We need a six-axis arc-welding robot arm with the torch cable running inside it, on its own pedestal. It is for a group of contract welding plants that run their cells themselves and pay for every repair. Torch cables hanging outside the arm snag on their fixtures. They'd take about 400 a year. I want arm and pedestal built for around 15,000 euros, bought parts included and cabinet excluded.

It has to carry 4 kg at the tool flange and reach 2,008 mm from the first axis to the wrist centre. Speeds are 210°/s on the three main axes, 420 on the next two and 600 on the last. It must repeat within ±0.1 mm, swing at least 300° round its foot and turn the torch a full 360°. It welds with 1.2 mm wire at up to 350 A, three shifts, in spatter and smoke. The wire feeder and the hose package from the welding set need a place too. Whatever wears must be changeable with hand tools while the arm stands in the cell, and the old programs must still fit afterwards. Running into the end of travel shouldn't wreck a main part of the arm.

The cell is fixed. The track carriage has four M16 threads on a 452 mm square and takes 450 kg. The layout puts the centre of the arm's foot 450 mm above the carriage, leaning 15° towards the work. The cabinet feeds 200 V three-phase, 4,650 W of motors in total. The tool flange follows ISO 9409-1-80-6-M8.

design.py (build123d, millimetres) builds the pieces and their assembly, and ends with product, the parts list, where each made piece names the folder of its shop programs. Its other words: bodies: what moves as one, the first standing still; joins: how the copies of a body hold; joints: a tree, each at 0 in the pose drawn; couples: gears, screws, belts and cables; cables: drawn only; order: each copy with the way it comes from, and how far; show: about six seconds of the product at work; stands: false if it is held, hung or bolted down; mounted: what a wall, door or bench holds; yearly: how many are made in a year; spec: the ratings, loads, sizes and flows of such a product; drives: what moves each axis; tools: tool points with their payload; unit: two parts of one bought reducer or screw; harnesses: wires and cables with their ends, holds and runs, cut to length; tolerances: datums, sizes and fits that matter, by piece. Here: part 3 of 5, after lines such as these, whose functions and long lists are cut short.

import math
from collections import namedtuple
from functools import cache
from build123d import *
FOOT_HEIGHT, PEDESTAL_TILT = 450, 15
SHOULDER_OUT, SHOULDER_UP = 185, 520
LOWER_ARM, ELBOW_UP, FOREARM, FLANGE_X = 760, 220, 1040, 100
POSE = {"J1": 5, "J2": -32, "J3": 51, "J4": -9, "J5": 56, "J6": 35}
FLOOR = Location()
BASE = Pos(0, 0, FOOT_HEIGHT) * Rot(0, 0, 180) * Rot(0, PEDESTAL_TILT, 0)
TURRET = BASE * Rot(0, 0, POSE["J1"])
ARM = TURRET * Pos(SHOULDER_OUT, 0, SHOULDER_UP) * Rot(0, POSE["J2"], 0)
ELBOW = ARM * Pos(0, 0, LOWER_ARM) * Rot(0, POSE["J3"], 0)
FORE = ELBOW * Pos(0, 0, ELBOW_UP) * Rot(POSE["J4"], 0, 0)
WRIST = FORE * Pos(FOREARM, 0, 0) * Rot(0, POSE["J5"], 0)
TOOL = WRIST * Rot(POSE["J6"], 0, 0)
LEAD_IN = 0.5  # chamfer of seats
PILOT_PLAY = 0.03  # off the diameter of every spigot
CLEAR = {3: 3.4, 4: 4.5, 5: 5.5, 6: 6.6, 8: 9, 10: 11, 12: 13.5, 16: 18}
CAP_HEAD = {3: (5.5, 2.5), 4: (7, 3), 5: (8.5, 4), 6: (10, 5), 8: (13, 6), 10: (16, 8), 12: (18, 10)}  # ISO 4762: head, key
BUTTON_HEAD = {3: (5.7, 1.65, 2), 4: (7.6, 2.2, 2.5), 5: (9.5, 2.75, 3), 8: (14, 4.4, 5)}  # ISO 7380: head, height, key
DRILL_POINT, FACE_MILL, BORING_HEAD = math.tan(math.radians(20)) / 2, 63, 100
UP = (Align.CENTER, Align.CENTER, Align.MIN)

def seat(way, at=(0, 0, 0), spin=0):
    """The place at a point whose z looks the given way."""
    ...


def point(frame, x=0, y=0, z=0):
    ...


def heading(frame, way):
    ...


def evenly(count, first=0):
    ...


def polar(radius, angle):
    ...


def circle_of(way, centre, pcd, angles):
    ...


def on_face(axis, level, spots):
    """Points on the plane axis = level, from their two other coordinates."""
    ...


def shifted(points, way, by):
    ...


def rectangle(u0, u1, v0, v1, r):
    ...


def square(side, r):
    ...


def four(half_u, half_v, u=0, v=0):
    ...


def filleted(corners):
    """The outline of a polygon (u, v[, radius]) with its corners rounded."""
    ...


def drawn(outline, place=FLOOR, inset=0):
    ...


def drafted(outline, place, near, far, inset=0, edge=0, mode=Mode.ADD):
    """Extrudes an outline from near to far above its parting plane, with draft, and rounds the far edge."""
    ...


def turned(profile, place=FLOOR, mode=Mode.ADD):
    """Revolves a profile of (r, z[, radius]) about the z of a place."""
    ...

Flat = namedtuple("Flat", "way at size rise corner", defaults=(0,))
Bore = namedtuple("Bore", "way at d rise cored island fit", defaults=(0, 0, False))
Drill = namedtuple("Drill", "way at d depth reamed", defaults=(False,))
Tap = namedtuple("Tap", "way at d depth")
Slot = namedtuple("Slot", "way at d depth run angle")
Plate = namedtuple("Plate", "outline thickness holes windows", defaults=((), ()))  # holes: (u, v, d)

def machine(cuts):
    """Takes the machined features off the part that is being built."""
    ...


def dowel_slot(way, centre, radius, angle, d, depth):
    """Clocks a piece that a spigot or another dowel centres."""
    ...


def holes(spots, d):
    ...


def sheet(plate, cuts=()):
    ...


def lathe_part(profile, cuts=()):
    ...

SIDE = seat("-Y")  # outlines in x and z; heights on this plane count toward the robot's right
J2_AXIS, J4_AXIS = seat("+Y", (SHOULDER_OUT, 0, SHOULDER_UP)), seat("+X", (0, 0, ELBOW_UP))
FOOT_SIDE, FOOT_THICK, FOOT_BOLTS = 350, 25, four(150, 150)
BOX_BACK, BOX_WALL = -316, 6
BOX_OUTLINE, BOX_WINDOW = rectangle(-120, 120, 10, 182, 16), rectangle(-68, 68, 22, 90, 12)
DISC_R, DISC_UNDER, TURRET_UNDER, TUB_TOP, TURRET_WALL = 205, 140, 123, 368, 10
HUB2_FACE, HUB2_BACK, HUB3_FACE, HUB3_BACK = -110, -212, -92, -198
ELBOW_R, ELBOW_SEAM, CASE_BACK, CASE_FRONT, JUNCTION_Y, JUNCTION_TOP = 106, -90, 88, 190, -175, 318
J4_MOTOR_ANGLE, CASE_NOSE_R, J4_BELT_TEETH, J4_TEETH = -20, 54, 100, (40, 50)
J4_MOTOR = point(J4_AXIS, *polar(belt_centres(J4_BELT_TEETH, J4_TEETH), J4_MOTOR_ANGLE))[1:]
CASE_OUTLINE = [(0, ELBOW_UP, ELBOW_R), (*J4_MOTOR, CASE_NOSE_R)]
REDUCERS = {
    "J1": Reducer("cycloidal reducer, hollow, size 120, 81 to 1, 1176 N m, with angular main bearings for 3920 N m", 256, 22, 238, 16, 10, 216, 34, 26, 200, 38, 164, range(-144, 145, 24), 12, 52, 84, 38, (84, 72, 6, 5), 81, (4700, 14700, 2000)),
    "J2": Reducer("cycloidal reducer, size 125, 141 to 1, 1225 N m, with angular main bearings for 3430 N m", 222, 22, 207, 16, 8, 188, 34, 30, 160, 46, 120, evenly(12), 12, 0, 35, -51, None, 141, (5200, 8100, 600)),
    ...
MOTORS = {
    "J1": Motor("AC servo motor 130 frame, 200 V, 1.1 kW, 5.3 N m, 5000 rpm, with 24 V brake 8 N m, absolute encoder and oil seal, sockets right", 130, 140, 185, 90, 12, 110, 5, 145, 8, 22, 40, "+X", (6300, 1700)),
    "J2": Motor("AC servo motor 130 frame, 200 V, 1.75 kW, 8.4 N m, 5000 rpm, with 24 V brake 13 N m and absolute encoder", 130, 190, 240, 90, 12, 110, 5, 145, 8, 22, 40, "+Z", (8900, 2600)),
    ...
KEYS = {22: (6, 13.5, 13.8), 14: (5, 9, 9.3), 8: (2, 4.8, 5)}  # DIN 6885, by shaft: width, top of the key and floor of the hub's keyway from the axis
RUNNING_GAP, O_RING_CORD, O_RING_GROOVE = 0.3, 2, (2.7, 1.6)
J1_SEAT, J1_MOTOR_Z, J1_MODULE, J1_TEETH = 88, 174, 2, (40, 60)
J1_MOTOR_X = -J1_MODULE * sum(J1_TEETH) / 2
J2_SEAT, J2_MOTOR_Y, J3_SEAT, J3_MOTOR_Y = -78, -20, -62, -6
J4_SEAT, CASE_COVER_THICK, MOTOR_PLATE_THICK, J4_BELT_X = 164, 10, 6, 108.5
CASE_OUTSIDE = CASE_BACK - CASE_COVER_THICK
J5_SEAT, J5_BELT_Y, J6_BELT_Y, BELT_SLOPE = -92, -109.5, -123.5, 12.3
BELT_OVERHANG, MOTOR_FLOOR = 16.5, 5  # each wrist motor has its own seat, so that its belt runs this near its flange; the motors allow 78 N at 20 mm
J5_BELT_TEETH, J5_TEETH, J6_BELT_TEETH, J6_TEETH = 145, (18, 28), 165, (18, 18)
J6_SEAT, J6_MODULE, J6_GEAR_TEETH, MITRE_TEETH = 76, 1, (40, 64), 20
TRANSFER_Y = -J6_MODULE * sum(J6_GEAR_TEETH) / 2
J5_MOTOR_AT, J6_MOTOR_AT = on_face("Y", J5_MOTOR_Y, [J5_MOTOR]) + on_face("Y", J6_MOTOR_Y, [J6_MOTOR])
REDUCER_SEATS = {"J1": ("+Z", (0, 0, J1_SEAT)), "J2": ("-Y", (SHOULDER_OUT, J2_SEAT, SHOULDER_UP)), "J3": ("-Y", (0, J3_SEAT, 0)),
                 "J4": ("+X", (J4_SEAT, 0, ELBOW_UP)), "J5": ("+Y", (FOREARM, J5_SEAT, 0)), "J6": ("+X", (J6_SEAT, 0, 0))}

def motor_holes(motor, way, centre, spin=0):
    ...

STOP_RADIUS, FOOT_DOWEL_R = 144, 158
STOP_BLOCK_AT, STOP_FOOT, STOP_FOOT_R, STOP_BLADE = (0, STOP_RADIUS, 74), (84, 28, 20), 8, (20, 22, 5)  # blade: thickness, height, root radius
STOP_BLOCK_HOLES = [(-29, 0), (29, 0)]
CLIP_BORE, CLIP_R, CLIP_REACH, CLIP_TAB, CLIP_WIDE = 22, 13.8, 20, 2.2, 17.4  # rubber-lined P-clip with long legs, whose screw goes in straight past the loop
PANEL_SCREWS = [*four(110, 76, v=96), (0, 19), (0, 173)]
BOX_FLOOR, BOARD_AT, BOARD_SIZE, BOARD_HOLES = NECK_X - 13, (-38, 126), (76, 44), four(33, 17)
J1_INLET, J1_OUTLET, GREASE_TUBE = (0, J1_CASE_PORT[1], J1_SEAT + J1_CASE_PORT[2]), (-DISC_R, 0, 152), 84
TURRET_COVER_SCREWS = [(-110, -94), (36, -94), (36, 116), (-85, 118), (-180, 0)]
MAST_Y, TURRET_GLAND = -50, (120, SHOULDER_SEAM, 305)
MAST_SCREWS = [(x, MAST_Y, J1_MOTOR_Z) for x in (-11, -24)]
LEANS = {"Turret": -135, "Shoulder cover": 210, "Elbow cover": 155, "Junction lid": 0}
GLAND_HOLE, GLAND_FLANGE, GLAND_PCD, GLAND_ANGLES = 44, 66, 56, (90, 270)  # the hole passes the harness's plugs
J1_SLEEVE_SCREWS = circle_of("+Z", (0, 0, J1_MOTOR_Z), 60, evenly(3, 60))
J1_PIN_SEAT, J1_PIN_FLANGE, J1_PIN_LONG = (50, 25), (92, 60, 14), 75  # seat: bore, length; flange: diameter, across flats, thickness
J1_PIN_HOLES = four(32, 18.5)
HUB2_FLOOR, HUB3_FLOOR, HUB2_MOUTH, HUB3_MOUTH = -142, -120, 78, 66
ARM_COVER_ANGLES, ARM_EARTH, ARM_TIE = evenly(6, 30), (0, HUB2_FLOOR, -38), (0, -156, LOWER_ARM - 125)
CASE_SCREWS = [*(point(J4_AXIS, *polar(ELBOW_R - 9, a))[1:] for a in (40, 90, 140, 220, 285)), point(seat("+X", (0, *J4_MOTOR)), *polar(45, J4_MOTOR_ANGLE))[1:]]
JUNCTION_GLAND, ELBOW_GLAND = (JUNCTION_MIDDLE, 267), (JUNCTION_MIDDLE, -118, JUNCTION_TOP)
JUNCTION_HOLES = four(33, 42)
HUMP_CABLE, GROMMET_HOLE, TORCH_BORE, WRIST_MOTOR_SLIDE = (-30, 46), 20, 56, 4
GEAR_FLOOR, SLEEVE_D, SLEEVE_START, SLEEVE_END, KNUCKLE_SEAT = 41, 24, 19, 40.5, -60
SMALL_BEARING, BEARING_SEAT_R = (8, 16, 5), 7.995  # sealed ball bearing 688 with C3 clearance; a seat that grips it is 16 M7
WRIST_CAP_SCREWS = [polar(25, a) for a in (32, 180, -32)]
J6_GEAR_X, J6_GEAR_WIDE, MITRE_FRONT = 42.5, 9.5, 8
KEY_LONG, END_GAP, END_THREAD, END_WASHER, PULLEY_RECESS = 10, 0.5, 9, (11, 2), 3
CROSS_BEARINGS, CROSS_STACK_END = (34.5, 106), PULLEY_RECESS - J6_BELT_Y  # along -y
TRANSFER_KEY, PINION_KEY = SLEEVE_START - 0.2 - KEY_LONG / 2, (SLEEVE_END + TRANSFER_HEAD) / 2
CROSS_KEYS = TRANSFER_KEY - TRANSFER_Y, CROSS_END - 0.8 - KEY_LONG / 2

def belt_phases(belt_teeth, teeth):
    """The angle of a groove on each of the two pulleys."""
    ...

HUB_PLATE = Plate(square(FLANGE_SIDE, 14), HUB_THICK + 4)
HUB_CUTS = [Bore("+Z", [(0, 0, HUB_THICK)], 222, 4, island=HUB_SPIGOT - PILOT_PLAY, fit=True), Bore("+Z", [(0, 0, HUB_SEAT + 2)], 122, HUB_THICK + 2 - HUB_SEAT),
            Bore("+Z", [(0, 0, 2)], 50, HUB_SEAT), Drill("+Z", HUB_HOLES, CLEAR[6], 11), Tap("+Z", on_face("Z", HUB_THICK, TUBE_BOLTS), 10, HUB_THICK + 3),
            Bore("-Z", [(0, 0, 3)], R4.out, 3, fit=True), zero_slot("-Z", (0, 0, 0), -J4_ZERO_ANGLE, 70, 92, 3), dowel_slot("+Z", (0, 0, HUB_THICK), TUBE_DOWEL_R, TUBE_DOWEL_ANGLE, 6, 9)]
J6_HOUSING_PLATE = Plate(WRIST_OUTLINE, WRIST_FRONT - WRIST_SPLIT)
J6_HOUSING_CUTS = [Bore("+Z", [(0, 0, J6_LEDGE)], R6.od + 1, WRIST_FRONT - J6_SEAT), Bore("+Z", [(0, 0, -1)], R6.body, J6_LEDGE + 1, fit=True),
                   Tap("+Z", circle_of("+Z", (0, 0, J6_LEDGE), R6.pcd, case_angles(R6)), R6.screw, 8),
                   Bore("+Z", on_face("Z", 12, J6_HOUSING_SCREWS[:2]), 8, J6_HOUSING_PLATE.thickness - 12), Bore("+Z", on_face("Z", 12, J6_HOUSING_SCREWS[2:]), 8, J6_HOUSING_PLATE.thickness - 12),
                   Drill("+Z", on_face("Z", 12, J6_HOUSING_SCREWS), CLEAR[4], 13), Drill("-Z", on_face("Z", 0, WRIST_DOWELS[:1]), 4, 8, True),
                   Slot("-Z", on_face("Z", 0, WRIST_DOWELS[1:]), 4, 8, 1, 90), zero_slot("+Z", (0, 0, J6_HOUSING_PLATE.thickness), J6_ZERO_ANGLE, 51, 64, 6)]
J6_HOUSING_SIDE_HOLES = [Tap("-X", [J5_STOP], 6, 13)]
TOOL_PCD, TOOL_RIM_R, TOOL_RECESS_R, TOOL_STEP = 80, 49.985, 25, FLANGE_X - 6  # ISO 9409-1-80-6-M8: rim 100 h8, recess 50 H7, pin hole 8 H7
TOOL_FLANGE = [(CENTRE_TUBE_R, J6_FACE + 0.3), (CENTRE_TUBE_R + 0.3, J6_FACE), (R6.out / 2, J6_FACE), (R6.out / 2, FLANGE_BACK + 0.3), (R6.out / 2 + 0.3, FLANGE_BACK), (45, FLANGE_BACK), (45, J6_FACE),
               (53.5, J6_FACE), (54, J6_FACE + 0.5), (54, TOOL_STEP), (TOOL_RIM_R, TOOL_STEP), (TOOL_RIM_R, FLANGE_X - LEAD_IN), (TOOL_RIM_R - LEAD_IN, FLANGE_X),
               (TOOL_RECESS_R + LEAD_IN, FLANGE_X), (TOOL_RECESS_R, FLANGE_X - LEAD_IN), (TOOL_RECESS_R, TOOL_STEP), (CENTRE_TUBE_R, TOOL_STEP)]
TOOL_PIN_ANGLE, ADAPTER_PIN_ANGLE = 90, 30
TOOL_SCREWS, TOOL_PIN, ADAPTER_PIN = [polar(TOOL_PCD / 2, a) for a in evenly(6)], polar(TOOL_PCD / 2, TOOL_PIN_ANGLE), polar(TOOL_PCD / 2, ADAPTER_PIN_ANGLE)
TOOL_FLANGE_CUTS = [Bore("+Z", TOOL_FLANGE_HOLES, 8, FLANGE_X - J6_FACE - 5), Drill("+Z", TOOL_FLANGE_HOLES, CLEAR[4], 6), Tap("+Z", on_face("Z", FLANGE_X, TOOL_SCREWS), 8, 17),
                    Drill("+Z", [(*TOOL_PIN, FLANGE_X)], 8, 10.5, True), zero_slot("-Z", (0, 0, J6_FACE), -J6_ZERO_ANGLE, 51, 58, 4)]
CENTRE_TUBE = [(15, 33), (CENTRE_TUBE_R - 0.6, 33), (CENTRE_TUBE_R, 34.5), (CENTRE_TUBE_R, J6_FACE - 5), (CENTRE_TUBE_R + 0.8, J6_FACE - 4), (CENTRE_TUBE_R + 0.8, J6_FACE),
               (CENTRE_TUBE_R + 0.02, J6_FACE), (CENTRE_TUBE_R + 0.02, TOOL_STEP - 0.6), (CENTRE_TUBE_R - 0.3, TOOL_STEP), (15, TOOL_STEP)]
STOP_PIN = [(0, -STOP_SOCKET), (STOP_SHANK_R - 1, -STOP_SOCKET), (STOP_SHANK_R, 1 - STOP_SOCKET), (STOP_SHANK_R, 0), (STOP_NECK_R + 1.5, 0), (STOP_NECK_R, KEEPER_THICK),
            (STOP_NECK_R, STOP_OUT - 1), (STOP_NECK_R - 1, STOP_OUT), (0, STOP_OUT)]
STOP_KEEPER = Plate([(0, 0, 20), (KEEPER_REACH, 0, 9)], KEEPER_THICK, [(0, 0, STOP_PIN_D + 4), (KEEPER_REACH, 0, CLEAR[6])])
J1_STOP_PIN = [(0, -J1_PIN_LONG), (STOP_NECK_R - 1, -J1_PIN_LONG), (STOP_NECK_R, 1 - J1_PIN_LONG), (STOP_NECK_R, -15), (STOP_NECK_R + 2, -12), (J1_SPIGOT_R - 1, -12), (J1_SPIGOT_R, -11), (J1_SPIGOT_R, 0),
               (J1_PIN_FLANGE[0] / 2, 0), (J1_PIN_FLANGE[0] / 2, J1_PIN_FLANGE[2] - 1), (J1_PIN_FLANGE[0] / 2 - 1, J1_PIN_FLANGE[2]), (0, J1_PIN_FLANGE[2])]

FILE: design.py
J1_STOP_PIN_CUTS = [Flat("+Z", [(0, side * (J1_PIN_FLANGE[1] / 2 + 11), -0.5) for side in (-1, 1)], (J1_PIN_FLANGE[0] + 4, 22), J1_PIN_FLANGE[2] + 0.5, 8),
                    Drill("+Z", on_face("Z", J1_PIN_FLANGE[2], J1_PIN_HOLES), CLEAR[10], J1_PIN_FLANGE[2] + 1)]
STOP_BLOCK = Plate(rectangle(-STOP_FOOT[0] / 2, STOP_FOOT[0] / 2, -STOP_FOOT[1] / 2, STOP_FOOT[1] / 2, STOP_FOOT_R), STOP_FOOT[2] + STOP_BLADE[1])
STOP_BLOCK_GRIP = 9.5
STOP_BLOCK_CUTS = [Bore("+Z", on_face("Z", STOP_BLOCK_GRIP, STOP_BLOCK_HOLES), 18, STOP_FOOT[2] - STOP_BLOCK_GRIP), Drill("+Z", on_face("Z", STOP_BLOCK_GRIP, STOP_BLOCK_HOLES), CLEAR[10], STOP_BLOCK_GRIP + 1)]
J1_SLEEVE = [(22, 4), (23.8, 0), (24.3, 0), (24.8, 0.5), (24.8, 122), (34, 122), (34, 126), (24, 126), (22, 124)]
J4_SLEEVE = [(19.5, 3), (20.8, 0), (21.3, 0), (21.8, 0.5), (21.8, 130), (32, 130), (32, 134), (21.5, 134), (19.5, 132)]
J1_SLEEVE_CUTS = [Drill("+Z", shifted(J1_SLEEVE_SCREWS, "+Z", 126 - J1_MOTOR_Z), CLEAR[3], 5)]
J4_SLEEVE_CUTS = [Drill("+Z", circle_of("+Z", (0, 0, 134), 55, evenly(3)), CLEAR[3], 5)]


def make_forearm_hub():
    return sheet(HUB_PLATE, HUB_CUTS)


def make_j6_housing():
    return sheet(J6_HOUSING_PLATE, J6_HOUSING_CUTS + J6_HOUSING_SIDE_HOLES)


def make_tool_flange():
    return lathe_part(TOOL_FLANGE, TOOL_FLANGE_CUTS)


def make_centre_tube():
    return lathe_part(CENTRE_TUBE)


def make_stop_pin():
    return lathe_part(STOP_PIN)


def make_stop_keeper():
    return sheet(STOP_KEEPER)


def make_j1_stop_pin():
    return lathe_part(J1_STOP_PIN, J1_STOP_PIN_CUTS)


def make_j1_stop_block():
    thick, _, root = STOP_BLADE
    with BuildPart() as block:
        add(sheet(STOP_BLOCK, STOP_BLOCK_CUTS))
        for turn in evenly(2):
            extrude(drawn(rectangle(thick / 2, STOP_FOOT[0], STOP_FOOT[2], 2 * STOP_BLOCK.thickness, root), Rot(0, 0, turn) * SIDE), STOP_FOOT[1], both=True, mode=Mode.SUBTRACT)
    return block.part


def make_j1_cable_sleeve():
    return lathe_part(J1_SLEEVE, J1_SLEEVE_CUTS)


def make_j4_cable_sleeve():
    return lathe_part(J4_SLEEVE, J4_SLEEVE_CUTS)


# ================================================================ covers and brackets of sheet and plate
J4_MOTOR_SEAT = seat("+X", (0, *J4_MOTOR), J4_MOTOR_ANGLE)
MOTOR_PLATE_SLOTS, J4_SLIDE_IN, J4_SLIDE_OUT = four(22, 42, -8), 6, 2  # the motor slides in to take its belt, and out to tension it
MOTOR_PLATE_SCREWS = [point(J4_MOTOR_SEAT, *p)[1:] for p in MOTOR_PLATE_SLOTS]
FEEDER_FOOT_SCREWS, ELBOW_POSTS = [(-81, ELBOW_UP + z) for z in (-24, 24)], [(-28.5, ELBOW_UP + 31.5), (-36, ELBOW_UP - 69.5)]
J4_SLEEVE_SCREWS = [p[1:] for p in circle_of("+X", (0, 0, ELBOW_UP), 55, evenly(3))]


def along_j4_belt(spots):
    """Spots or an outline in the gear case's y and z, from their places along and across the belt."""
    return [(*point(J4_AXIS * Rot(0, 0, J4_MOTOR_ANGLE), u, v)[1:], *r) for u, v, *r in spots]


# Through the window the belt is led onto the motor's pulley, and its tension is gauged.
BELT_LID_SCREWS = along_j4_belt(four(18, 59, 62))
BELT_LID = Plate(along_j4_belt(rectangle(35, 89, -66, 66, 8)), 2, holes(BELT_LID_SCREWS, CLEAR[4]))
CASE_COVER_FLAT = [(-101, ELBOW_UP + z, 0) for z in (33, -33)]  # clears the lower arm while the J3 stop gives
CASE_COVER = Plate([CASE_OUTLINE[0], *CASE_COVER_FLAT, *CASE_OUTLINE], CASE_COVER_THICK, [(0, ELBOW_UP, 44.2)], [[(*point(J4_MOTOR_SEAT, u)[1:], 35) for u in (-J4_SLIDE_IN, 0)], along_j4_belt(rectangle(40, 84, -52, 52, 10))])
CASE_COVER_CUTS = [Drill("-Z", on_face("Z", 0, CASE_SCREWS), CLEAR[6], 11), Tap("-Z", on_face("Z", 0, MOTOR_PLATE_SCREWS), 5, 12), Tap("-Z", on_face("Z", 0, ELBOW_POSTS[1:]), 10, 14),
                   Tap("-Z", on_face("Z", 0, FEEDER_FOOT_SCREWS + ELBOW_POSTS[:1]), 8, 13), Tap("-Z", on_face("Z", 0, J4_SLEEVE_SCREWS), 3, 11), Tap("-Z", on_face("Z", 0, BELT_LID_SCREWS), 4, 12)]
MOTOR_PLATE = Plate([(21, -42, 9), (25, -25, 12), (25, 25, 12), (21, 42, 9), (-32, 42, 9), (-32, -42, 9)], MOTOR_PLATE_THICK, [(0, 0, 50.3)], [[(u - J4_SLIDE_OUT, v, 2.8), (u + J4_SLIDE_IN, v, 2.8)] for u, v in MOTOR_PLATE_SLOTS])
MOTOR_PLATE_CUTS = [Tap("-Z", motor_holes(MOTORS["J4"], "+Z", (0, 0, 0)), 5, MOTOR_PLATE_THICK + 2)]
TURRET_COVER_GLAND, COVER_TOP, SEAM = (6, 74), TUB_TOP + 3, 0.1
HOOD_SCREWS, HOOD_WINDOW = [(x, -35) for x in (-33, 39)], rectangle(-18, 24, -88, 18, 10)
TURRET_COVER = Plate([(36, -90, 13), (36, 114, 13), (-104, 45, 82), (-126, -43, 60)], 3, [*holes(TURRET_COVER_SCREWS, CLEAR[5]), (*TURRET_COVER_GLAND, GLAND_HOLE)], [HOOD_WINDOW])
TURRET_COVER_CUTS = [Tap("+Z", circle_of("+Z", (*TURRET_COVER_GLAND, TURRET_COVER.thickness), GLAND_PCD, GLAND_ANGLES) + on_face("Z", TURRET_COVER.thickness, HOOD_SCREWS), 4, 5)]


def half_cover(half_width, rim, screws):
    """Two halves close round the harness, so that they go on and off with it in place; a conduit elbow is screwed across their seam."""
    notch = GLAND_HOLE / 2
    return Plate([(half_width - 3, 3 + SEAM, 3), *rim, (3 - half_width, 3 + SEAM, 3), (-notch - 2, 2 + SEAM, 2), (0, 0, -notch), (notch + 2, 2 + SEAM, 2)], 3, screws)


SHOULDER_COVER, ELBOW_COVER = (half_cover(mouth + 17, [(0, 0, mouth + 17)], holes([polar(mouth + 9, a) for a in ARM_COVER_ANGLES[:3]], CLEAR[5])) for mouth in (HUB2_MOUTH, HUB3_MOUTH))
JUNCTION_LID = half_cover(42, [(32, 41, 10), (-32, 41, 10)], holes(JUNCTION_HOLES[::2], CLEAR[4]))
HALF_COVER_CUTS = [Tap("+Z", circle_of("+Z", (0, 0, 3), GLAND_PCD, GLAND_ANGLES[:1]), 4, 5)]
WRIST_CAP = Plate([(0, 0, 30)], 1.5, holes(WRIST_CAP_SCREWS, CLEAR[3]))
SOCKETS_AT, SOCKET_HOLES = [(-74, 88), (-14, 88)], four(16, 51.5)  # 16B heavy-duty bulkhead housing: holes 103 x 32

SOCKET_SCREWS = [(y + u, z + v) for y, z in SOCKETS_AT for u, v in SOCKET_HOLES]
# The battery comes out on its own lid, with the floor cables plugged in and the controller on
BATTERY_AT, BATTERY_EARS = (62, 94), 34
BATTERY_SCREWS, BATTERY_LID_SCREWS = [(BATTERY_AT[0], BATTERY_AT[1] + v) for v in (-BATTERY_EARS, BATTERY_EARS)], four(26, 51, *BATTERY_AT)
BATTERY_WINDOW, BATTERY_LID_OUTLINE = (rectangle(BATTERY_AT[0] - u, BATTERY_AT[0] + u, BATTERY_AT[1] - v, BATTERY_AT[1] + v, 7) for u, v in ((20, 44), (33, 58)))
BATTERY_LID, BATTERY_LID_CUTS = Plate(BATTERY_LID_OUTLINE, 3, holes(BATTERY_LID_SCREWS, CLEAR[4])), [Tap("-Z", on_face("Z", 0, BATTERY_SCREWS), 3, 4.5)]
BATTERY_GASKET = Plate(BATTERY_LID_OUTLINE, 1, holes(BATTERY_LID_SCREWS, 5), [BATTERY_WINDOW])
CONNECTOR_PLATE = Plate(BOX_OUTLINE, 4, holes(PANEL_SCREWS, CLEAR[5]), [*(rectangle(y - 18, y + 18, z - 44, z + 44, 2) for y, z in SOCKETS_AT), BATTERY_WINDOW])
CONNECTOR_PLATE_CUTS = [Tap("-Z", on_face("Z", 0, SOCKET_SCREWS + BATTERY_LID_SCREWS), 4, 6)]
PANEL_GASKET = Plate(BOX_OUTLINE, 1, holes(PANEL_SCREWS, 6), [rectangle(-106, 106, 26, 166, 14)])


def make_gear_case_cover():
    return sheet(CASE_COVER, CASE_COVER_CUTS)


def make_j4_motor_plate():
    return sheet(MOTOR_PLATE, MOTOR_PLATE_CUTS)


def make_turret_cover():
    return sheet(TURRET_COVER, TURRET_COVER_CUTS)


def make_belt_lid():
    return sheet(BELT_LID)


def make_battery_lid():
    return sheet(BATTERY_LID, BATTERY_LID_CUTS)


def make_battery_gasket():
    return sheet(BATTERY_GASKET)


def make_shoulder_cover():
    return sheet(SHOULDER_COVER, HALF_COVER_CUTS)


def make_elbow_cover():
    return sheet(ELBOW_COVER, HALF_COVER_CUTS)


def make_junction_lid():
    return sheet(JUNCTION_LID, HALF_COVER_CUTS)


def make_wrist_cap():
    return sheet(WRIST_CAP)


def make_connector_plate():
    return sheet(CONNECTOR_PLATE, CONNECTOR_PLATE_CUTS)


def make_panel_gasket():
    return sheet(PANEL_GASKET)


BRACKET_THICK, BEND_R = 6, 10


def bent_tongue(start, width, legs):
    """A tongue that leaves a plate along x at start and is bent up leg by leg (angle, straight length). Gives the underside of its last leg."""
    place = Pos(start, 0, 0)
    for angle, length in legs:
        cross = drawn(rectangle(-width / 2, width / 2, 0, BRACKET_THICK, 0), seat("+X"))
        hinge = place * Pos(0, 0, BRACKET_THICK + BEND_R)
        revolve(cross.moved(place), Axis(hinge * seat("-Y")), angle)
        leg = hinge * Rot(0, -angle, 0) * Pos(0, 0, -BRACKET_THICK - BEND_R)
        extrude(cross.moved(leg), length, dir=(leg * Pos(1, 0, 0)).position - leg.position)
        place = leg * Pos(length, 0, 0)
    return leg


def bracket(plate, start, width, legs, far_holes, cuts=()):
    with BuildPart() as part:
        add(sheet(plate, cuts))
        last = bent_tongue(start, width, legs)
        for u, v, d in far_holes:
            with Locations(last * Pos(u, v)):
                Cylinder(d / 2, BRACKET_THICK, align=UP, mode=Mode.SUBTRACT)
    return part.part


# The feeder's body is live with the welding wire. A laminate plate, and bushes that reach through the bracket into it, part it from the robot's earth
FEEDER_SIDE, FEEDER_SCREWS, FEEDER_BUSH_HOLE = -45, four(50, 24, -125), 9
FEEDER_INSULATOR = Plate(rectangle(-210, -40, -45, 45, 6), 3, holes(FEEDER_SCREWS, FEEDER_BUSH_HOLE))
FEEDER_BRACKET_Y = FEEDER_SIDE - FEEDER_INSULATOR.thickness - BRACKET_THICK
FEEDER_BRACKET = Plate([(0, -40, 0), (0, 40, 0), (-24, 32, 8), (-24, -32, 8)], BRACKET_THICK, [(y - FEEDER_BRACKET_Y + BEND_R, z - ELBOW_UP, CLEAR[8]) for y, z in FEEDER_FOOT_SCREWS])
FEEDER_BRACKET_BENDS = (0, 80, [(90, 256)], [(CASE_OUTSIDE - BRACKET_THICK - BEND_R - x, z, FEEDER_BUSH_HOLE) for x, z in FEEDER_SCREWS])


def make_feeder_bracket():
    return bracket(FEEDER_BRACKET, *FEEDER_BRACKET_BENDS)


def make_feeder_insulator():
    return sheet(FEEDER_INSULATOR)


# The harness stands free on the J1 axis from under the reducer up to a clip on a mast: 400 mm for 170 degrees, where its cables bear 456 a metre.
# Under a hood it turns down again to a second clip
MAST_CLIP_Z, MAST_WIDE, RETURN_Y = 454, 28, -68
MAST_BEND = (CLIP_R + BRACKET_THICK, MAST_Y, J1_MOTOR_Z + BRACKET_THICK + BEND_R)
MAST_CLIP_SCREWS = [(CLIP_R, y, MAST_CLIP_Z) for y in (-CLIP_REACH, RETURN_Y + CLIP_REACH)]
MAST_HEAD = MAST_BEND[2] - MAST_CLIP_Z
HARNESS_MAST = Plate([(0, -MAST_WIDE / 2, 0), (0, MAST_WIDE / 2, 0), (MAST_HEAD + 40, MAST_WIDE / 2 + 20, -20), (MAST_HEAD + 6, 18, 6), (MAST_HEAD - 6, 18, 6),
                      (MAST_HEAD - 6, -50, 6), (MAST_HEAD + 6, -50, 6), (MAST_HEAD + 50, -MAST_WIDE / 2 - 20, -20)], BRACKET_THICK)
HARNESS_MAST_BENDS = (0, MAST_WIDE, [(90, 36)], [(CLIP_R - BEND_R - x, 0, CLEAR[6]) for x, _, _ in MAST_SCREWS])
HARNESS_MAST_CUTS = [Tap("-Z", [(MAST_HEAD, MAST_Y - y, 0) for _, y, _ in MAST_CLIP_SCREWS], 6, BRACKET_THICK + 2)]
HOOD_OUTLINE, HOOD_HIGH, HOOD_EDGE, HOOD_WALL = rectangle(-27, 33, -97, 27, 22), 147, 17, 3


def make_harness_mast():
    return bracket(HARNESS_MAST, *HARNESS_MAST_BENDS, HARNESS_MAST_CUTS)


def make_harness_hood():
    with BuildPart() as hood:
        drafted(HOOD_OUTLINE, FLOOR, 0, HOOD_HIGH, edge=HOOD_EDGE)
        drafted([(*spot, 8) for spot in HOOD_SCREWS], FLOOR, 0, HOOD_WALL)
        drafted(HOOD_OUTLINE, FLOOR, 0, HOOD_HIGH - HOOD_WALL, HOOD_WALL, HOOD_EDGE - HOOD_WALL, Mode.SUBTRACT)
        with Locations(*HOOD_SCREWS):
            Cylinder(CLEAR[4] / 2, HOOD_WALL, align=UP, mode=Mode.SUBTRACT)
    return hood.part


# ================================================================ torch
# Swan neck, insulator, tip and nozzle are a torch maker's catalogue parts; the mount is made.
# Current runs from the torch cable's union through the copper conductor and the tip holder to the tip; gas and wire run inside the conductor.
# A boot covers the union, a glass sleeve keeps neck and body dead, the neck insulator the nozzle; ring and bushes part the whole mount from the robot's earth.
# The ring centres on the flange's rim and the adapter in the ring; a dowel clocks each, and neither dowel reaches the metal opposite.
ADAPTER_X, SENSOR_END, BUSH_COLLAR, RING_BORE_R, SPIGOT_X = 112, 250, 2, 22, 109
INSULATING_BUSH = {6: (6.2, 8.5, 8.5, 16), 8: (8.2, 10.8, 9.5, 17)}  # by screw: bore, shank, its length, collar
BRACKET_X, BRACKET_BAR, BRACKET_OUT = 122, 12, -80
BRACKET_SCREWS, SENSOR_SCREWS = [(0, -31), (0, -43)], [(0, -36), (0, -52)]
SKIRT_R, SKIRT_X, ADAPTER_SPIGOT_R = TOOL_RIM_R + PILOT_PLAY, TOOL_STEP + 0.5, RING_BORE_R - PILOT_PLAY
INSULATING_RING = [(RING_BORE_R, FLANGE_X), (SKIRT_R, FLANGE_X), (SKIRT_R, SKIRT_X + LEAD_IN), (SKIRT_R + LEAD_IN, SKIRT_X), (54, SKIRT_X), (54, ADAPTER_X - 1), (53, ADAPTER_X),
                   (RING_BORE_R + LEAD_IN, ADAPTER_X), (RING_BORE_R, ADAPTER_X - LEAD_IN)]
INSULATING_RING_CUTS = [Drill("+Z", on_face("Z", ADAPTER_X, TOOL_SCREWS), CLEAR[8], 13), Slot("+Z", [(0, sum(z for _, z in BRACKET_SCREWS) / 2, ADAPTER_X)], 11, 8, 12, 90),
                        *(dowel_slot("+Z", (0, 0, ADAPTER_X), TOOL_PCD / 2, a, 8, 13) for a in (TOOL_PIN_ANGLE, ADAPTER_PIN_ANGLE))]
TORCH_ADAPTER = [(18, SPIGOT_X), (ADAPTER_SPIGOT_R - LEAD_IN, SPIGOT_X), (ADAPTER_SPIGOT_R, SPIGOT_X + LEAD_IN), (ADAPTER_SPIGOT_R, ADAPTER_X), (52, ADAPTER_X), (52, BRACKET_X - 1), (51, BRACKET_X),
                 (19, BRACKET_X), (18, BRACKET_X - 1)]
TORCH_ADAPTER_CUTS = [Drill("+Z", on_face("Z", BRACKET_X, TOOL_SCREWS), 11, 11), Drill("+Z", on_face("Z", BRACKET_X, BRACKET_SCREWS), CLEAR[6], 11), Drill("+Z", [(*ADAPTER_PIN, BRACKET_X)], 8, 12, True)]
GAUGE_SCREW_X = 168  # for the teaching gauge
TORCH_BRACKET = Plate(filleted([(BRACKET_X, -24, 1), (BRACKET_X, -50, 1), (154, BRACKET_OUT, 10), (SENSOR_END + BRACKET_BAR, BRACKET_OUT, 10), (SENSOR_END + BRACKET_BAR, -28, 1), (SENSOR_END, -28, 1),
                                (SENSOR_END, BRACKET_OUT + BRACKET_BAR, 5), (163, BRACKET_OUT + BRACKET_BAR, 10), (142, -44, 8), (142, -24, 4)]), 20)
TORCH_BRACKET_CUTS = [Tap("-X", [(BRACKET_X, z, TORCH_BRACKET.thickness / 2) for _, z in BRACKET_SCREWS], 6, 12),
                      Drill("+X", [(SENSOR_END + BRACKET_BAR, z, TORCH_BRACKET.thickness / 2) for _, z in SENSOR_SCREWS], CLEAR[6], BRACKET_BAR + 1),
                      Tap("-Y", [(GAUGE_SCREW_X, BRACKET_OUT, TORCH_BRACKET.thickness / 2)], 6, BRACKET_BAR + 2)]
J6_SLEEVE = [(14.2, 30), (14.9, 30), (14.9, TOOL_STEP), (21.5, TOOL_STEP), (21.5, SPIGOT_X - 0.3), (16, SPIGOT_X - 0.3), (13.5, SPIGOT_X - 6), (13.5, 32)]

NECK_START, NECK_CORNER, NECK_BEND, NECK_ANGLE, NECK_END, CORE_END = 334, 420, 70, 40, 100, 106
NECK_TANGENT = NECK_BEND * math.tan(math.radians(NECK_ANGLE / 2))
NOZZLE_AXIS = Pos(NECK_CORNER, 0, 0) * Rot(0, NECK_ANGLE, 0) * seat("+X")
NeckTube = namedtuple("NeckTube", "d wall start end")
TORCH_NECK = NeckTube(16, 1, NECK_START, NECK_END)
NECK_LINING, NECK_CONDUCTOR = NeckTube(13.96, 0.96, 178, CORE_END), NeckTube(12, 2, 156, CORE_END)
UNION_THREAD, HOLDER_THREAD, NOZZLE_THREAD = (12, 1), (14, 1), (22, 1.5)  # metric fine: diameter, pitch
UNION_BACK, UNION_GRIP, NOZZLE_SEAT, NOZZLE_END, TIP_SEAT, TIP_END, STICK_OUT = 142, 13, 99, 190, 165, 187, 15
TORCH_LOCK, TORCH_FLAT, SENSOR_SOCKET = (283, 0, -27), -11, (294, 0, 34)
TORCH_BODY = [(7, 184), (11, 184), (11.98, 185), (11.98, 304), (16, 304), (17, 305), (17, 338), (13, 341), (13, 354), (8, 354), (8, NECK_START), (7, NECK_START)]
TORCH_BODY_CUTS = [Flat("-Y", [(0, TORCH_FLAT, TORCH_LOCK[0])], (24, 12), 1, 4)]  # clocks the neck
UNION_RING_R, UNION_CORD = 5, 1
UNION_BOOT = [(9, 125), (11, 125), (13.5, 139), (13.5, 197), (11.65, 197), (11.65, 184), (11.2, 183), (11.2, 141), (9, 137)]  # stretched 3% over the torch body
NECK_INSULATOR = [(8.1, 57), (8.6, 56), (11.5, 56), (12.5, 57), (12.5, 66), (11, 66), (11, 117), (9.5, 118.5), (9.5, 124), (7, 124), (7, CORE_END + 1), (7.2, CORE_END + 1), (7.2, NECK_END), (8.1, NECK_END)]
NOZZLE_HOLDER = [(11.05, 66), (12.2, 66), (12.5, 66.3), (12.5, NOZZLE_SEAT - 0.3), (12.2, NOZZLE_SEAT), (11.05, NOZZLE_SEAT)]
GAS_NOZZLE = [(11, NOZZLE_SEAT), (14, NOZZLE_SEAT), (15, NOZZLE_SEAT + 1), (15, 123), (11.5, 127), (11.5, 168), (9.5, NOZZLE_END), (8, NOZZLE_END), (8, 166), (10.25, 162), (10.25, 121), (11, 121)]
GAS_BORE, GAS_BORE_END = 6, 142  # room round the liner
TIP_HOLDER = [(GAS_BORE / 2, CORE_END - 11.5), (3.5, CORE_END - 12), (3.7, CORE_END - 12), (3.95, CORE_END - 11.5), (3.95, CORE_END), (7, CORE_END), (7, 124), (6.2, 125), (6.2, 158),
              (4.5, TIP_SEAT), (2.5, TIP_SEAT), (2.5, GAS_BORE_END + DRILL_POINT), (GAS_BORE / 2, GAS_BORE_END)]
TIP_HOLDER_CUTS = [Tap("+Z", [(0, 0, TIP_SEAT)], 6, 10), Drill("+X", [(6.2, 0, 133)], 3.2, 14), Drill("+Y", [(0, 6.2, 138)], 3.2, 14)]  # four gas holes
CONTACT_TIP = [(0.7, 157), (2.4, 157), (3, 157.6), (3, 163), (2.3, 163), (2.3, TIP_SEAT), (4, TIP_SEAT), (4, 180), (2, TIP_END), (0.7, TIP_END)]  # M6 x 30, for 1.2 mm wire


def make_insulating_ring():
    return lathe_part(INSULATING_RING, INSULATING_RING_CUTS)


def make_torch_adapter():
    return lathe_part(TORCH_ADAPTER, TORCH_ADAPTER_CUTS)


def make_torch_bracket():
    return sheet(TORCH_BRACKET, TORCH_BRACKET_CUTS)


def make_j6_cable_sleeve():
    return lathe_part(J6_SLEEVE)


def make_insulating_bush(bore, d, long, collar):
    return lathe_part([(bore / 2, -long), (d / 2, -long), (d / 2, 0), (collar / 2, 0), (collar / 2, BUSH_COLLAR), (bore / 2, BUSH_COLLAR)])


def make_torch_body():
    with BuildPart() as body:
        hexagon(341, 27, 13)
        with Locations((0, 0, 354)):
            Hole(TORCH_NECK.d / 2, 13)
        turned(TORCH_BODY)
        machine(TORCH_BODY_CUTS)
    return body.part


def make_union_boot():
    return lathe_part(UNION_BOOT)


def neck_tube(tube):
    end = polar(tube.end, -NECK_ANGLE)
    with BuildPart() as neck:
        with BuildLine(Plane.XZ):
            FilletPolyline((tube.start, 0), (NECK_CORNER, 0), (NECK_CORNER + end[0], end[1]), radius=NECK_BEND)
        with BuildSketch(Plane.YZ.offset(tube.start)):
            Circle(tube.d / 2)
            Circle(tube.d / 2 - tube.wall, mode=Mode.SUBTRACT)
        sweep()
    return neck.part


def make_torch_neck():
    return neck_tube(TORCH_NECK)


def make_neck_lining():
    return neck_tube(NECK_LINING)


def make_neck_conductor():
    return neck_tube(NECK_CONDUCTOR)


def make_cable_union():
    seat_x, front, r = NECK_CONDUCTOR.start, NECK_CONDUCTOR.start + UNION_GRIP, UNION_THREAD[0] / 2
    with BuildPart() as union:
        hexagon(UNION_BACK, 19, front - UNION_BACK)
        turned([(0, UNION_BACK), (4, UNION_BACK), (4, seat_x), (r, seat_x), (r, front), (0, front)], mode=Mode.SUBTRACT)
        turned([(UNION_RING_R + u * UNION_CORD, seat_x + v * UNION_CORD) for u, v in ((-0.65, -0.8), (0.65, -0.8), (0.65, 0), (-0.65, 0))], mode=Mode.SUBTRACT)
    return union.part


def make_neck_insulator():
    return lathe_part(NECK_INSULATOR)


def make_nozzle_holder():
    return lathe_part(NOZZLE_HOLDER)


def make_gas_nozzle():
    return lathe_part(GAS_NOZZLE)


def make_tip_holder():
    return lathe_part(TIP_HOLDER, TIP_HOLDER_CUTS)


def make_contact_tip():
    return lathe_part(CONTACT_TIP)


SENSOR_COVER, SENSOR_SIDE = rectangle(18, 27, -8, 8, 3), seat("+X", spin=35)


def make_sensor_cover():
    with BuildPart() as cover:
        extrude(drawn(SENSOR_COVER, SENSOR_SIDE * Pos(0, 0, 200)), 62, dir=(1, 0, 0))
    return cover.part


def make_shock_sensor():
    # collision sensor with its torch clamp; it yields in a crash, but is drawn as one piece
    with BuildPart() as sensor:
        extrude(drawn(rectangle(-21, 21, -60, -14, 9), seat("+X", (192, 0, 0))), SENSOR_END - 192, dir=(1, 0, 0))
        turned([(0, 198), (21, 198, 3), (21, 262), (27, 262, 3), (27, 304, 4), (0, 304)], seat("+X"))
        with Locations(Pos(*SENSOR_SOCKET) * Pos(5, 0, -3)):
            Box(10, 14, 18)  # socket of the contact
        for x in (202, 252):  # straps over the contact's cover
            extrude(drawn([(0, 0, 21), *SENSOR_COVER[:2]], SENSOR_SIDE * Pos(0, 0, x), -1.2), 4, dir=(1, 0, 0))
        add(make_sensor_cover(), mode=Mode.SUBTRACT)
        turned([(0, 180), (12, 180), (12, 304), (0, 304)], seat("+X"), Mode.SUBTRACT)
        with Locations(*[seat("-X", (SENSOR_END, y, z)) for y, z in SENSOR_SCREWS]):
            Cylinder(3, 15, align=UP, mode=Mode.SUBTRACT)
        with Locations(TORCH_LOCK):
            Cylinder(3, 27, align=UP, mode=Mode.SUBTRACT)
    return sensor.part


FEEDER_FRONT, FEEDER_BACK = -30, -246


def make_wire_feeder():
    # four-roll feeder; the wire runs along x through its origin, and the rolls are one piece with it
    with BuildPart() as feeder:
        extrude(drawn(filleted([(-45, -52, 10), (-45, 56, 12), (-222, 56, 12), (-222, -60, 10), (-262, -100, 14), (-240, -132, 14), (-120, -112, 20), (-100, -52, 10)]), SIDE * Pos(0, 0, -18)), 18 - FEEDER_SIDE, dir=(0, -1, 0))
        for x, z in four(24, 18, -172):  # feed and pressure rolls
            turned([(0, 18), (17, 18), (17, 32, 1), (6, 32), (6, 38, 1), (0, 38)], seat("+Y", (x, 0, z)))
        turned([(0, 18), (40, 18), (40, 70, 8), (0, 70)], seat("+Y", (-86, 0, 14)))  # gear head
        turned([(0, 18), (34, 18), (34, 76, 6), (0, 76)], seat("+Y", (-176, 0, -80)))  # motor
        for x in (-68, -206):  # pressure knobs
            turned([(0, 50), (6, 50), (6, 68), (11, 68), (11, 104, 2), (0, 104)], Pos(x, 6, 0))
        turned([(0, FEEDER_BACK), (7, FEEDER_BACK), (9, -220), (16, -50), (16, FEEDER_FRONT, 2), (0, FEEDER_FRONT)], seat("+X"))
        with Locations(*[seat("+Y", (x, FEEDER_SIDE, z)) for x, z in FEEDER_SCREWS]):
            Cylinder(3, 14, align=UP, mode=Mode.SUBTRACT)
    return feeder.part


# ================================================================ pedestal and hose boom
CARRIAGE_THICK, COLUMN_X, COLUMN_SIDE, COLUMN_WALL, COLUMN_R = 15, 38, 400, 8, 24
POST_AT, POST_TOP, POST_SIDE, BOOM_SIDE, BOOM_WALL, BOOM_LONG, BOOM_ANGLE = (356, 560), 1812, 50, 40, 3, 760, -58
CARRIAGE_PLATE = Plate([(-190, -228, 22), (266, -228, 22), (POST_AT[0] + 20, POST_AT[1] + 20, 30), (POST_AT[0] - 20, POST_AT[1] + 20, 30), (130, 330, -80), (-190, 228, 22)], CARRIAGE_THICK, [*holes(four(226, 226, COLUMN_X), 18), (COLUMN_X, 0, 340)])
PEDESTAL_HOLE = 240
PEDESTAL_TOP = Plate(rectangle(-268, 196, -208, 208, 24), 25, [(0, 0, PEDESTAL_HOLE)])
PEDESTAL_SEAT, FOOT_DOWELS = 23, [(FOOT_DOWEL_R, 0), (-FOOT_DOWEL_R, 0)]  # faced, tapped and reamed after welding
PEDESTAL_TOP_CUTS = [Flat("+Z", [(-36, 0, PEDESTAL_SEAT)], (464, 416), PEDESTAL_TOP.thickness - PEDESTAL_SEAT), Tap("+Z", on_face("Z", PEDESTAL_SEAT, FOOT_BOLTS), 16, 27),
                     Drill("+Z", on_face("Z", PEDESTAL_SEAT, FOOT_DOWELS), 12, 14, True)]
COLUMN_HIGH = FOOT_HEIGHT - PEDESTAL_SEAT / math.cos(math.radians(PEDESTAL_TILT)) + COLUMN_X * math.tan(math.radians(PEDESTAL_TILT)) - CARRIAGE_THICK
TYPE_PLATE = Plate(rectangle(-60, 60, -45, 45, 4), 2)
BOOM = Pos(*POST_AT, POST_TOP + BOOM_SIDE / 2) * Rot(0, 0, BOOM_ANGLE)
BOOM_HOLE = BOOM_LONG - 25


def hollow_section(side, wall, r, place, length):
    way = heading(place, "+Z")
    extrude(drawn(square(side, r), place), length, dir=way)
    extrude(drawn(square(side, r), place, wall), length, dir=way, mode=Mode.SUBTRACT)


def make_carriage_plate():
    return sheet(CARRIAGE_PLATE)


def make_pedestal_top():
    return sheet(PEDESTAL_TOP, PEDESTAL_TOP_CUTS)


def make_type_plate():
    return sheet(TYPE_PLATE)


def make_pedestal_column():
    with BuildPart() as column:
        hollow_section(COLUMN_SIDE, COLUMN_WALL, COLUMN_R, FLOOR, COLUMN_HIGH + COLUMN_SIDE / 2)
        split(bisect_by=Plane(Pos(0, 0, COLUMN_HIGH) * Rot(0, -PEDESTAL_TILT, 0)), keep=Keep.BOTTOM)
    return column.part


def make_boom_post():
    with BuildPart() as post:
        hollow_section(POST_SIDE, BOOM_WALL, 2 * BOOM_WALL, FLOOR, POST_TOP - CARRIAGE_THICK)
    return post.part


def make_boom():
    with BuildPart() as boom:
        hollow_section(BOOM_SIDE, BOOM_WALL, 2 * BOOM_WALL, seat("+X", (-POST_SIDE / 2, 0, 0)), BOOM_LONG + POST_SIDE / 2)
        with Locations((BOOM_HOLE, 0, 0)):
            Hole(CLEAR[10] / 2)
    return boom.part


BALANCER_DROP = 205


def make_spring_balancer():
    """Hangs by its stud from the boom, whose underside is z = 0."""
    with BuildPart() as balancer:
        turned([(0, BOOM_SIDE + 12), (5, BOOM_SIDE + 12), (5, 0), (9, 0), (9, -8), (6, -8), (6, -130), (11, -134), (11, -BALANCER_DROP - 58), (0, -BALANCER_DROP - 58)])
        turned([(0, -30), (20, -30, 3), (22, -24), (52, -22, 14), (52, 22, 14), (22, 24), (20, 30, 3), (0, 30)], seat("+X", (0, 0, -BALANCER_DROP)))
    return balancer.part


# ================================================================ standard parts
def hex_socket(z, key, depth):
    extrude(Face(Wire.make_polygon([(*polar(key / math.sqrt(3), a), z) for a in evenly(6)])), depth, dir=(0, 0, -1), mode=Mode.SUBTRACT)


def hexagon(z, key, high):
    extrude(Face(Wire.make_polygon([(*polar(key / math.sqrt(3), a), z) for a in evenly(6)])), high, dir=(0, 0, 1))


@cache
def make_screw(standard, d, length):
    shank = [(d / 2, 0), (d / 2, 0.1 * d - length), (0.4 * d, -length), (0, -length)]
    with BuildPart() as screw:
        if standard == "ISO4762":
            head, key = CAP_HEAD[d]
            turned([(0, d), (head / 2 - 0.1 * d, d), (head / 2, 0.9 * d), (head / 2, 0), *shank])
            hex_socket(d, key, 0.55 * d)
        elif standard == "ISO7380":
            head, high, key = BUTTON_HEAD[d]
            turned([(0, high), (0.36 * head, high, 0.5 * high), (head / 2, 0.15 * high), (head / 2, 0), *shank])
            hex_socket(high, key, 0.6 * high)
        elif standard == "ISO10642":
            turned([(0, 0), (1.12 * d, 0), (d / 2, -0.62 * d), *shank[1:]])
            hex_socket(0, BUTTON_HEAD[d][2], 0.4 * d)
        elif standard == "ISO4017":
            turned([(0, 0), *shank])
            hexagon(0, 1.5 * d, 0.625 * d)
        else:
            turned([(0, 0), *shank])
            hex_socket(0, d / 2, min(d, length) / 2)
    return screw.part


def make_ring(bore, outside, high):
    return lathe_part([(bore / 2, 0), (outside / 2, 0), (outside / 2, high), (bore / 2, high)])


def make_nut(d, key, high):
    with BuildPart() as nut:
        hexagon(0, key, high)
        Hole(d / 2)
    return nut.part


def make_dowel(d, length):
    return lathe_part([(0, 0), (0.4 * d, 0), (d / 2, 0.1 * d), (d / 2, length - 0.1 * d), (0.4 * d, length), (0, length)])


def make_parallel_key():
    width = KEYS[8][0]
    with BuildPart() as key:
        with BuildSketch():
            SlotOverall(KEY_LONG, width)
        extrude(amount=width)
    return key.part


def make_end_washer():
    d, high = END_WASHER
    return lathe_part([(1.6, 0), (d / 2, 0), (d / 2, high - LEAD_IN), (d / 2 - LEAD_IN, high), (3.36, high), (1.6, high - 1.76)])


def make_lip_seal(shaft, outside, wide):
    r, rim = shaft / 2, outside / 2
    return lathe_part([(r + 0.8, 0), (rim, 0), (rim, wide), (rim - 1.5, wide), (rim - 1.5, 1.5), (r + 2.2, 1.5), (r + 2.2, wide - 1), (r + 0.8, wide - 1), (r, wide - 2), (r, wide - 2.5)])


def make_o_ring(r, cord=O_RING_CORD):
    with BuildPart() as ring:
        Torus(r, cord / 2)
    return ring.part


def make_buffer(d, outside, high):
    return lathe_part([(d / 2, 0), (outside / 2, 0), (outside / 2, high, 2), (d / 2, high)])


def make_grease_nipple():
    with BuildPart() as nipple:
        turned([(0, -5), (3, -5), (3, 3), (2, 5), (3.2, 7.5, 1.5), (1.8, 10), (0, 10)])
        hexagon(0, 7, 3)
    return nipple.part


def make_grease_tube():
    with BuildPart() as tube:
        turned([(0, -6), (3, -6), (3, 0), (5, 0), (5, GREASE_TUBE), (0, GREASE_TUBE)])
        hexagon(GREASE_TUBE - 10, 11, 10)
        turned([(0, -6), (1.5, -6), (1.5, GREASE_TUBE - 8), (3, GREASE_TUBE - 8), (3, GREASE_TUBE), (0, GREASE_TUBE)], mode=Mode.SUBTRACT)
    return tube.part


POST_KEY, POST_STUD = {8: 13, 10: 17}, 10


def make_tie_post(d, length):
    with BuildPart() as post:
        hexagon(0, POST_KEY[d], length)
        turned([(0, -POST_STUD), (d / 2 - LEAD_IN, -POST_STUD), (d / 2, LEAD_IN - POST_STUD), (d / 2, 0), (0, 0)])
    return post.part


GLAND_HIGH, GLAND_THICK = 28, 4


def make_gland(bore):
    """Split gland with a flange; its halves are drawn as one piece"""
    r, spigot, flange = bore / 2, GLAND_HOLE / 2 - 0.3, GLAND_FLANGE / 2
    profile = [(r + 3, -3), (spigot, -3), (spigot, 0), (flange, 0), (flange, GLAND_THICK), (r + 5, GLAND_THICK, 3), (r + 5, GLAND_HIGH, 2), (r, GLAND_HIGH, 2), (r, 6)]
    return lathe_part(profile, [Drill("+Z", circle_of("+Z", (0, 0, GLAND_THICK), GLAND_PCD, GLAND_ANGLES), CLEAR[4], GLAND_THICK + 1)])


CONDUIT_BEND, CONDUIT_SOCKET, CLAMP_BORE = (8, 38, 45), (25, 20), 15.5  # bend: start, radius, angle; socket: bore, depth
CONDUIT_MOUTH = Pos(CONDUIT_BEND[1], 0, CONDUIT_BEND[0]) * Rot(0, CONDUIT_BEND[2], 0) * Pos(-CONDUIT_BEND[1], 0, 0)


def make_conduit_elbow():
    """Its socket grips the conduit, and a rubber insert in its flange clamps the wires; halves and insert are drawn as one piece"""
    (start, radius, angle), (bore, deep), spigot, flange = CONDUIT_BEND, CONDUIT_SOCKET, GLAND_HOLE / 2 - 0.3, GLAND_FLANGE / 2
    with BuildPart() as elbow:
        turned([(10, -3), (spigot, -3), (spigot, 0), (flange, 0), (flange, GLAND_THICK), (14, GLAND_THICK, 3), (14, start), (10, start), (CLAMP_BORE / 2, start - 2), (CLAMP_BORE / 2, -1)])
        with BuildSketch(Plane.XY.offset(start)):
            Circle(14)
            Circle(10, mode=Mode.SUBTRACT)
        revolve(axis=Axis((radius, 0, start), (0, 1, 0)), revolution_arc=angle)
        turned([(10, 0), (14, 0), (bore / 2 + 4, 3), (bore / 2 + 4, deep + 3, 1.5), (bore / 2, deep + 3, 1.5), (bore / 2, 3), (10, 3)], CONDUIT_MOUTH)
        machine([Drill("+Z", circle_of("+Z", (0, 0, GLAND_THICK), GLAND_PCD, GLAND_ANGLES), CLEAR[4], GLAND_THICK + 1)])
    return elbow.part


def make_harness_clip():
    """Its screw stands on the origin and the harness runs along y; band and lining are drawn as one piece"""
    with BuildPart() as clip:
        with BuildSketch(Plane.XZ):
            with Locations((-7.5, 0)):
                Rectangle(CLIP_REACH + 7.5, CLIP_TAB, align=Align.MIN)
            with Locations((CLIP_REACH, CLIP_R)):
                Circle(CLIP_R)
                Circle(CLIP_BORE / 2, mode=Mode.SUBTRACT)
        extrude(amount=CLIP_WIDE / 2, both=True)
        Cylinder(3.2, CLIP_TAB, align=UP, mode=Mode.SUBTRACT)
    return clip.part


def make_grommet(bore):
    r = GROMMET_HOLE / 2
    return lathe_part([(bore / 2, -2), (r + 1.5, -2), (r + 1.5, 0), (r + 0.2, 0), (r + 0.2, 9), (r - 0.5, 10), (bore / 2, 10)])


def make_eye_bolt():
    with BuildPart() as eye:
        turned([(0, -20), (6, -20), (6, 0), (15, 0), (15, 4), (8, 10), (0, 10)])
        with Locations(seat("+Y", (0, 0, 27))):
            Torus(21, 6)
    return eye.part


def make_lifting_sign():
    return sheet(Plate(rectangle(-20, 20, -32, 32, 4), 1))


def make_panel_socket():
    """Heavy-duty bulkhead housing with its insert; the panel's outside is z = 0."""
    with BuildPart() as socket:
        extrude(drawn(rectangle(-22, 22, -57, 57, 4)), 4, dir=(0, 0, 1))
        extrude(drawn(rectangle(-21, 21, -47, 47, 4)), 29, dir=(0, 0, 1))
        extrude(drawn(rectangle(-18, 18, -44, 44, 2), Pos(0, 0, 14)), 15, dir=(0, 0, 1), mode=Mode.SUBTRACT)
        extrude(drawn(rectangle(-17, 17, -42, 42, 2), Pos(0, 0, -8)), 32, dir=(0, 0, 1))
        with Locations(*SOCKET_HOLES):
            Hole(CLEAR[4] / 2)
    return socket.part


def make_battery():
    with BuildPart() as pack:
        extrude(drawn(rectangle(-40, 40, -16, 16, 3)), 2, dir=(0, 0, 1))
        extrude(drawn(rectangle(-28, 28, -16, 16, 3)), 18, dir=(0, 0, 1))
        with Locations((-BATTERY_EARS, 0), (BATTERY_EARS, 0)):
            Hole(CLEAR[3] / 2)
    return pack.part


BOARD_THICK, BOARD_GAP = 1.6, 5


def make_battery_board():
    return sheet(Plate(rectangle(-BOARD_SIZE[0] / 2, BOARD_SIZE[0] / 2, -BOARD_SIZE[1] / 2, BOARD_SIZE[1] / 2, 0), BOARD_THICK, holes(BOARD_HOLES, 3.2)))


# ================================================================ places of the drives' parts
LINKS = {"J1": (BASE, "frame", "turret"), "J2": (TURRET, "turret", "lower arm"), "J3": (ELBOW, "elbow", "lower arm"), "J4": (ELBOW, "elbow", "forearm"), "J5": (FORE, "forearm", "wrist"), "J6": (WRIST, "wrist", "flange")}
CASE = {j: LINKS[j][0] * seat(*REDUCER_SEATS[j]) for j in REDUCERS}
OUTPUT = {"J1": TURRET * Pos(0, 0, J1_SEAT), "J2": ARM * seat("-Y", (0, J2_SEAT, 0)), "J3": ARM * seat("-Y", (0, J3_SEAT, LOWER_ARM)),
          "J4": FORE * seat("+X", (J4_SEAT, 0, 0)), "J5": WRIST * seat("+Y", (0, J5_SEAT, 0)), "J6": TOOL * seat("+X", (J6_SEAT, 0, 0))}
J4_PHASE, J5_PHASE, J6_PHASE = belt_phases(J4_BELT_TEETH, J4_TEETH), belt_phases(J5_BELT_TEETH, J5_TEETH), belt_phases(J6_BELT_TEETH, J6_TEETH)

INPUT = {**CASE, "J1": OUTPUT["J1"], "J4": CASE["J4"] * Rot(0, 0, 180 + J4_MOTOR_ANGLE + J4_PHASE[1]), "J5": CASE["J5"] * Rot(0, 0, BELT_SLOPE - J5_PHASE[1]),
         "J6": CASE["J6"] * Rot(0, 0, 180 / J6_GEAR_TEETH[1])}
STATOR = {"J1": TURRET * seat("-Z", (J1_MOTOR_X, 0, J1_MOTOR_Z)), "J2": TURRET * seat("-Y", (SHOULDER_OUT, J2_MOTOR_Y, SHOULDER_UP)), "J3": ELBOW * seat("-Y", (0, J3_MOTOR_Y, 0), -90),
          "J4": ELBOW * J4_MOTOR_SEAT * Pos(0, 0, CASE_OUTSIDE - MOTOR_PLATE_THICK),
          "J5": FORE * seat("-Y", J5_MOTOR_AT, 180), "J6": FORE * seat("-Y", J6_MOTOR_AT)}
ROTOR = {"J1": STATOR["J1"] * Rot(0, 0, 180 / J1_TEETH[0]), "J2": STATOR["J2"], "J3": STATOR["J3"] * Rot(0, 0, 90), "J4": STATOR["J4"] * Rot(0, 0, 180 + J4_PHASE[0]),
         "J5": STATOR["J5"] * Rot(0, 0, 180 - BELT_SLOPE + J5_PHASE[0]), "J6": STATOR["J6"] * Rot(0, 0, J6_PHASE[0] - BELT_SLOPE)}
FLIP = Rot(180, 0, 0)
PINION_AT = ROTOR["J1"] * Pos(0, 0, 7)
J4_MOTOR_PULLEY = ROTOR["J4"] * Pos(0, 0, J4_BELT_X - CASE_OUTSIDE + MOTOR_PLATE_THICK) * FLIP
WRIST_MOTOR_PULLEYS = [ROTOR[j] * Pos(0, 0, BELT_OVERHANG) for j in ("J5", "J6")]
CARTRIDGE, CROSS = WRIST * seat("+X", (0, TRANSFER_Y, 0)), WRIST * SIDE
TRANSFER = CARTRIDGE * Rot(0, 0, 45)
CROSS_PULLEY, CROSS_PHASE = CROSS * Pos(0, 0, -J6_BELT_Y) * FLIP, BELT_SLOPE - J6_PHASE[1] - POSE["J5"]
MITRES = [CROSS * Pos(0, 0, -TRANSFER_Y), TRANSFER]
BEARINGS = [*(CROSS * Pos(0, 0, z) for z in CROSS_BEARINGS), TRANSFER * Pos(0, 0, SLEEVE_START), TRANSFER * Pos(0, 0, SLEEVE_END - SMALL_BEARING[2])]
SHAFT_KEYS = [shaft * seat("+X", (KEYS[8][1] - KEYS[8][0], 0, z), 90) for shaft, z in (*((CROSS, z) for z in CROSS_KEYS), (TRANSFER, TRANSFER_KEY), (TRANSFER, PINION_KEY))]
END_WASHERS = [CROSS * seat("-Z", (0, 0, CROSS_BEARINGS[0])), CROSS * Pos(0, 0, CROSS_STACK_END), TRANSFER * seat("-Z", (0, 0, MITRE_FRONT))]
O_RING_SINK = O_RING_GROOVE[1] / 2
PANEL_X = BOX_BACK - PANEL_GASKET.thickness - CONNECTOR_PLATE.thickness
LID_X = PANEL_X - BATTERY_GASKET.thickness - BATTERY_LID.thickness
BATTERY = BASE * seat("+X", (LID_X + BATTERY_LID.thickness, *BATTERY_AT), 90)
ELBOW_GLAND_AT, J2_GLAND = ELBOW * Pos(*ELBOW_GLAND), TURRET * Pos(*TURRET_COVER_GLAND, COVER_TOP)
LOOP_ENDS = {name: link * seat("-Y", at, LEANS[name]) for name, link, at in zip(LEANS, (TURRET, ARM, ARM, ELBOW), (
    TURRET_GLAND, (0, HUB2_BACK - 3, 0), (0, HUB3_BACK - 3, LOWER_ARM), (JUNCTION_GLAND[0], JUNCTION_Y - 3, JUNCTION_GLAND[1])))}
HALVES = {cover: [LOOP_ENDS[cover] * Pos(0, 0, -3) * Rot(0, 0, a) for a in evenly(2)] for cover in ("Shoulder cover", "Elbow cover", "Junction lid")}
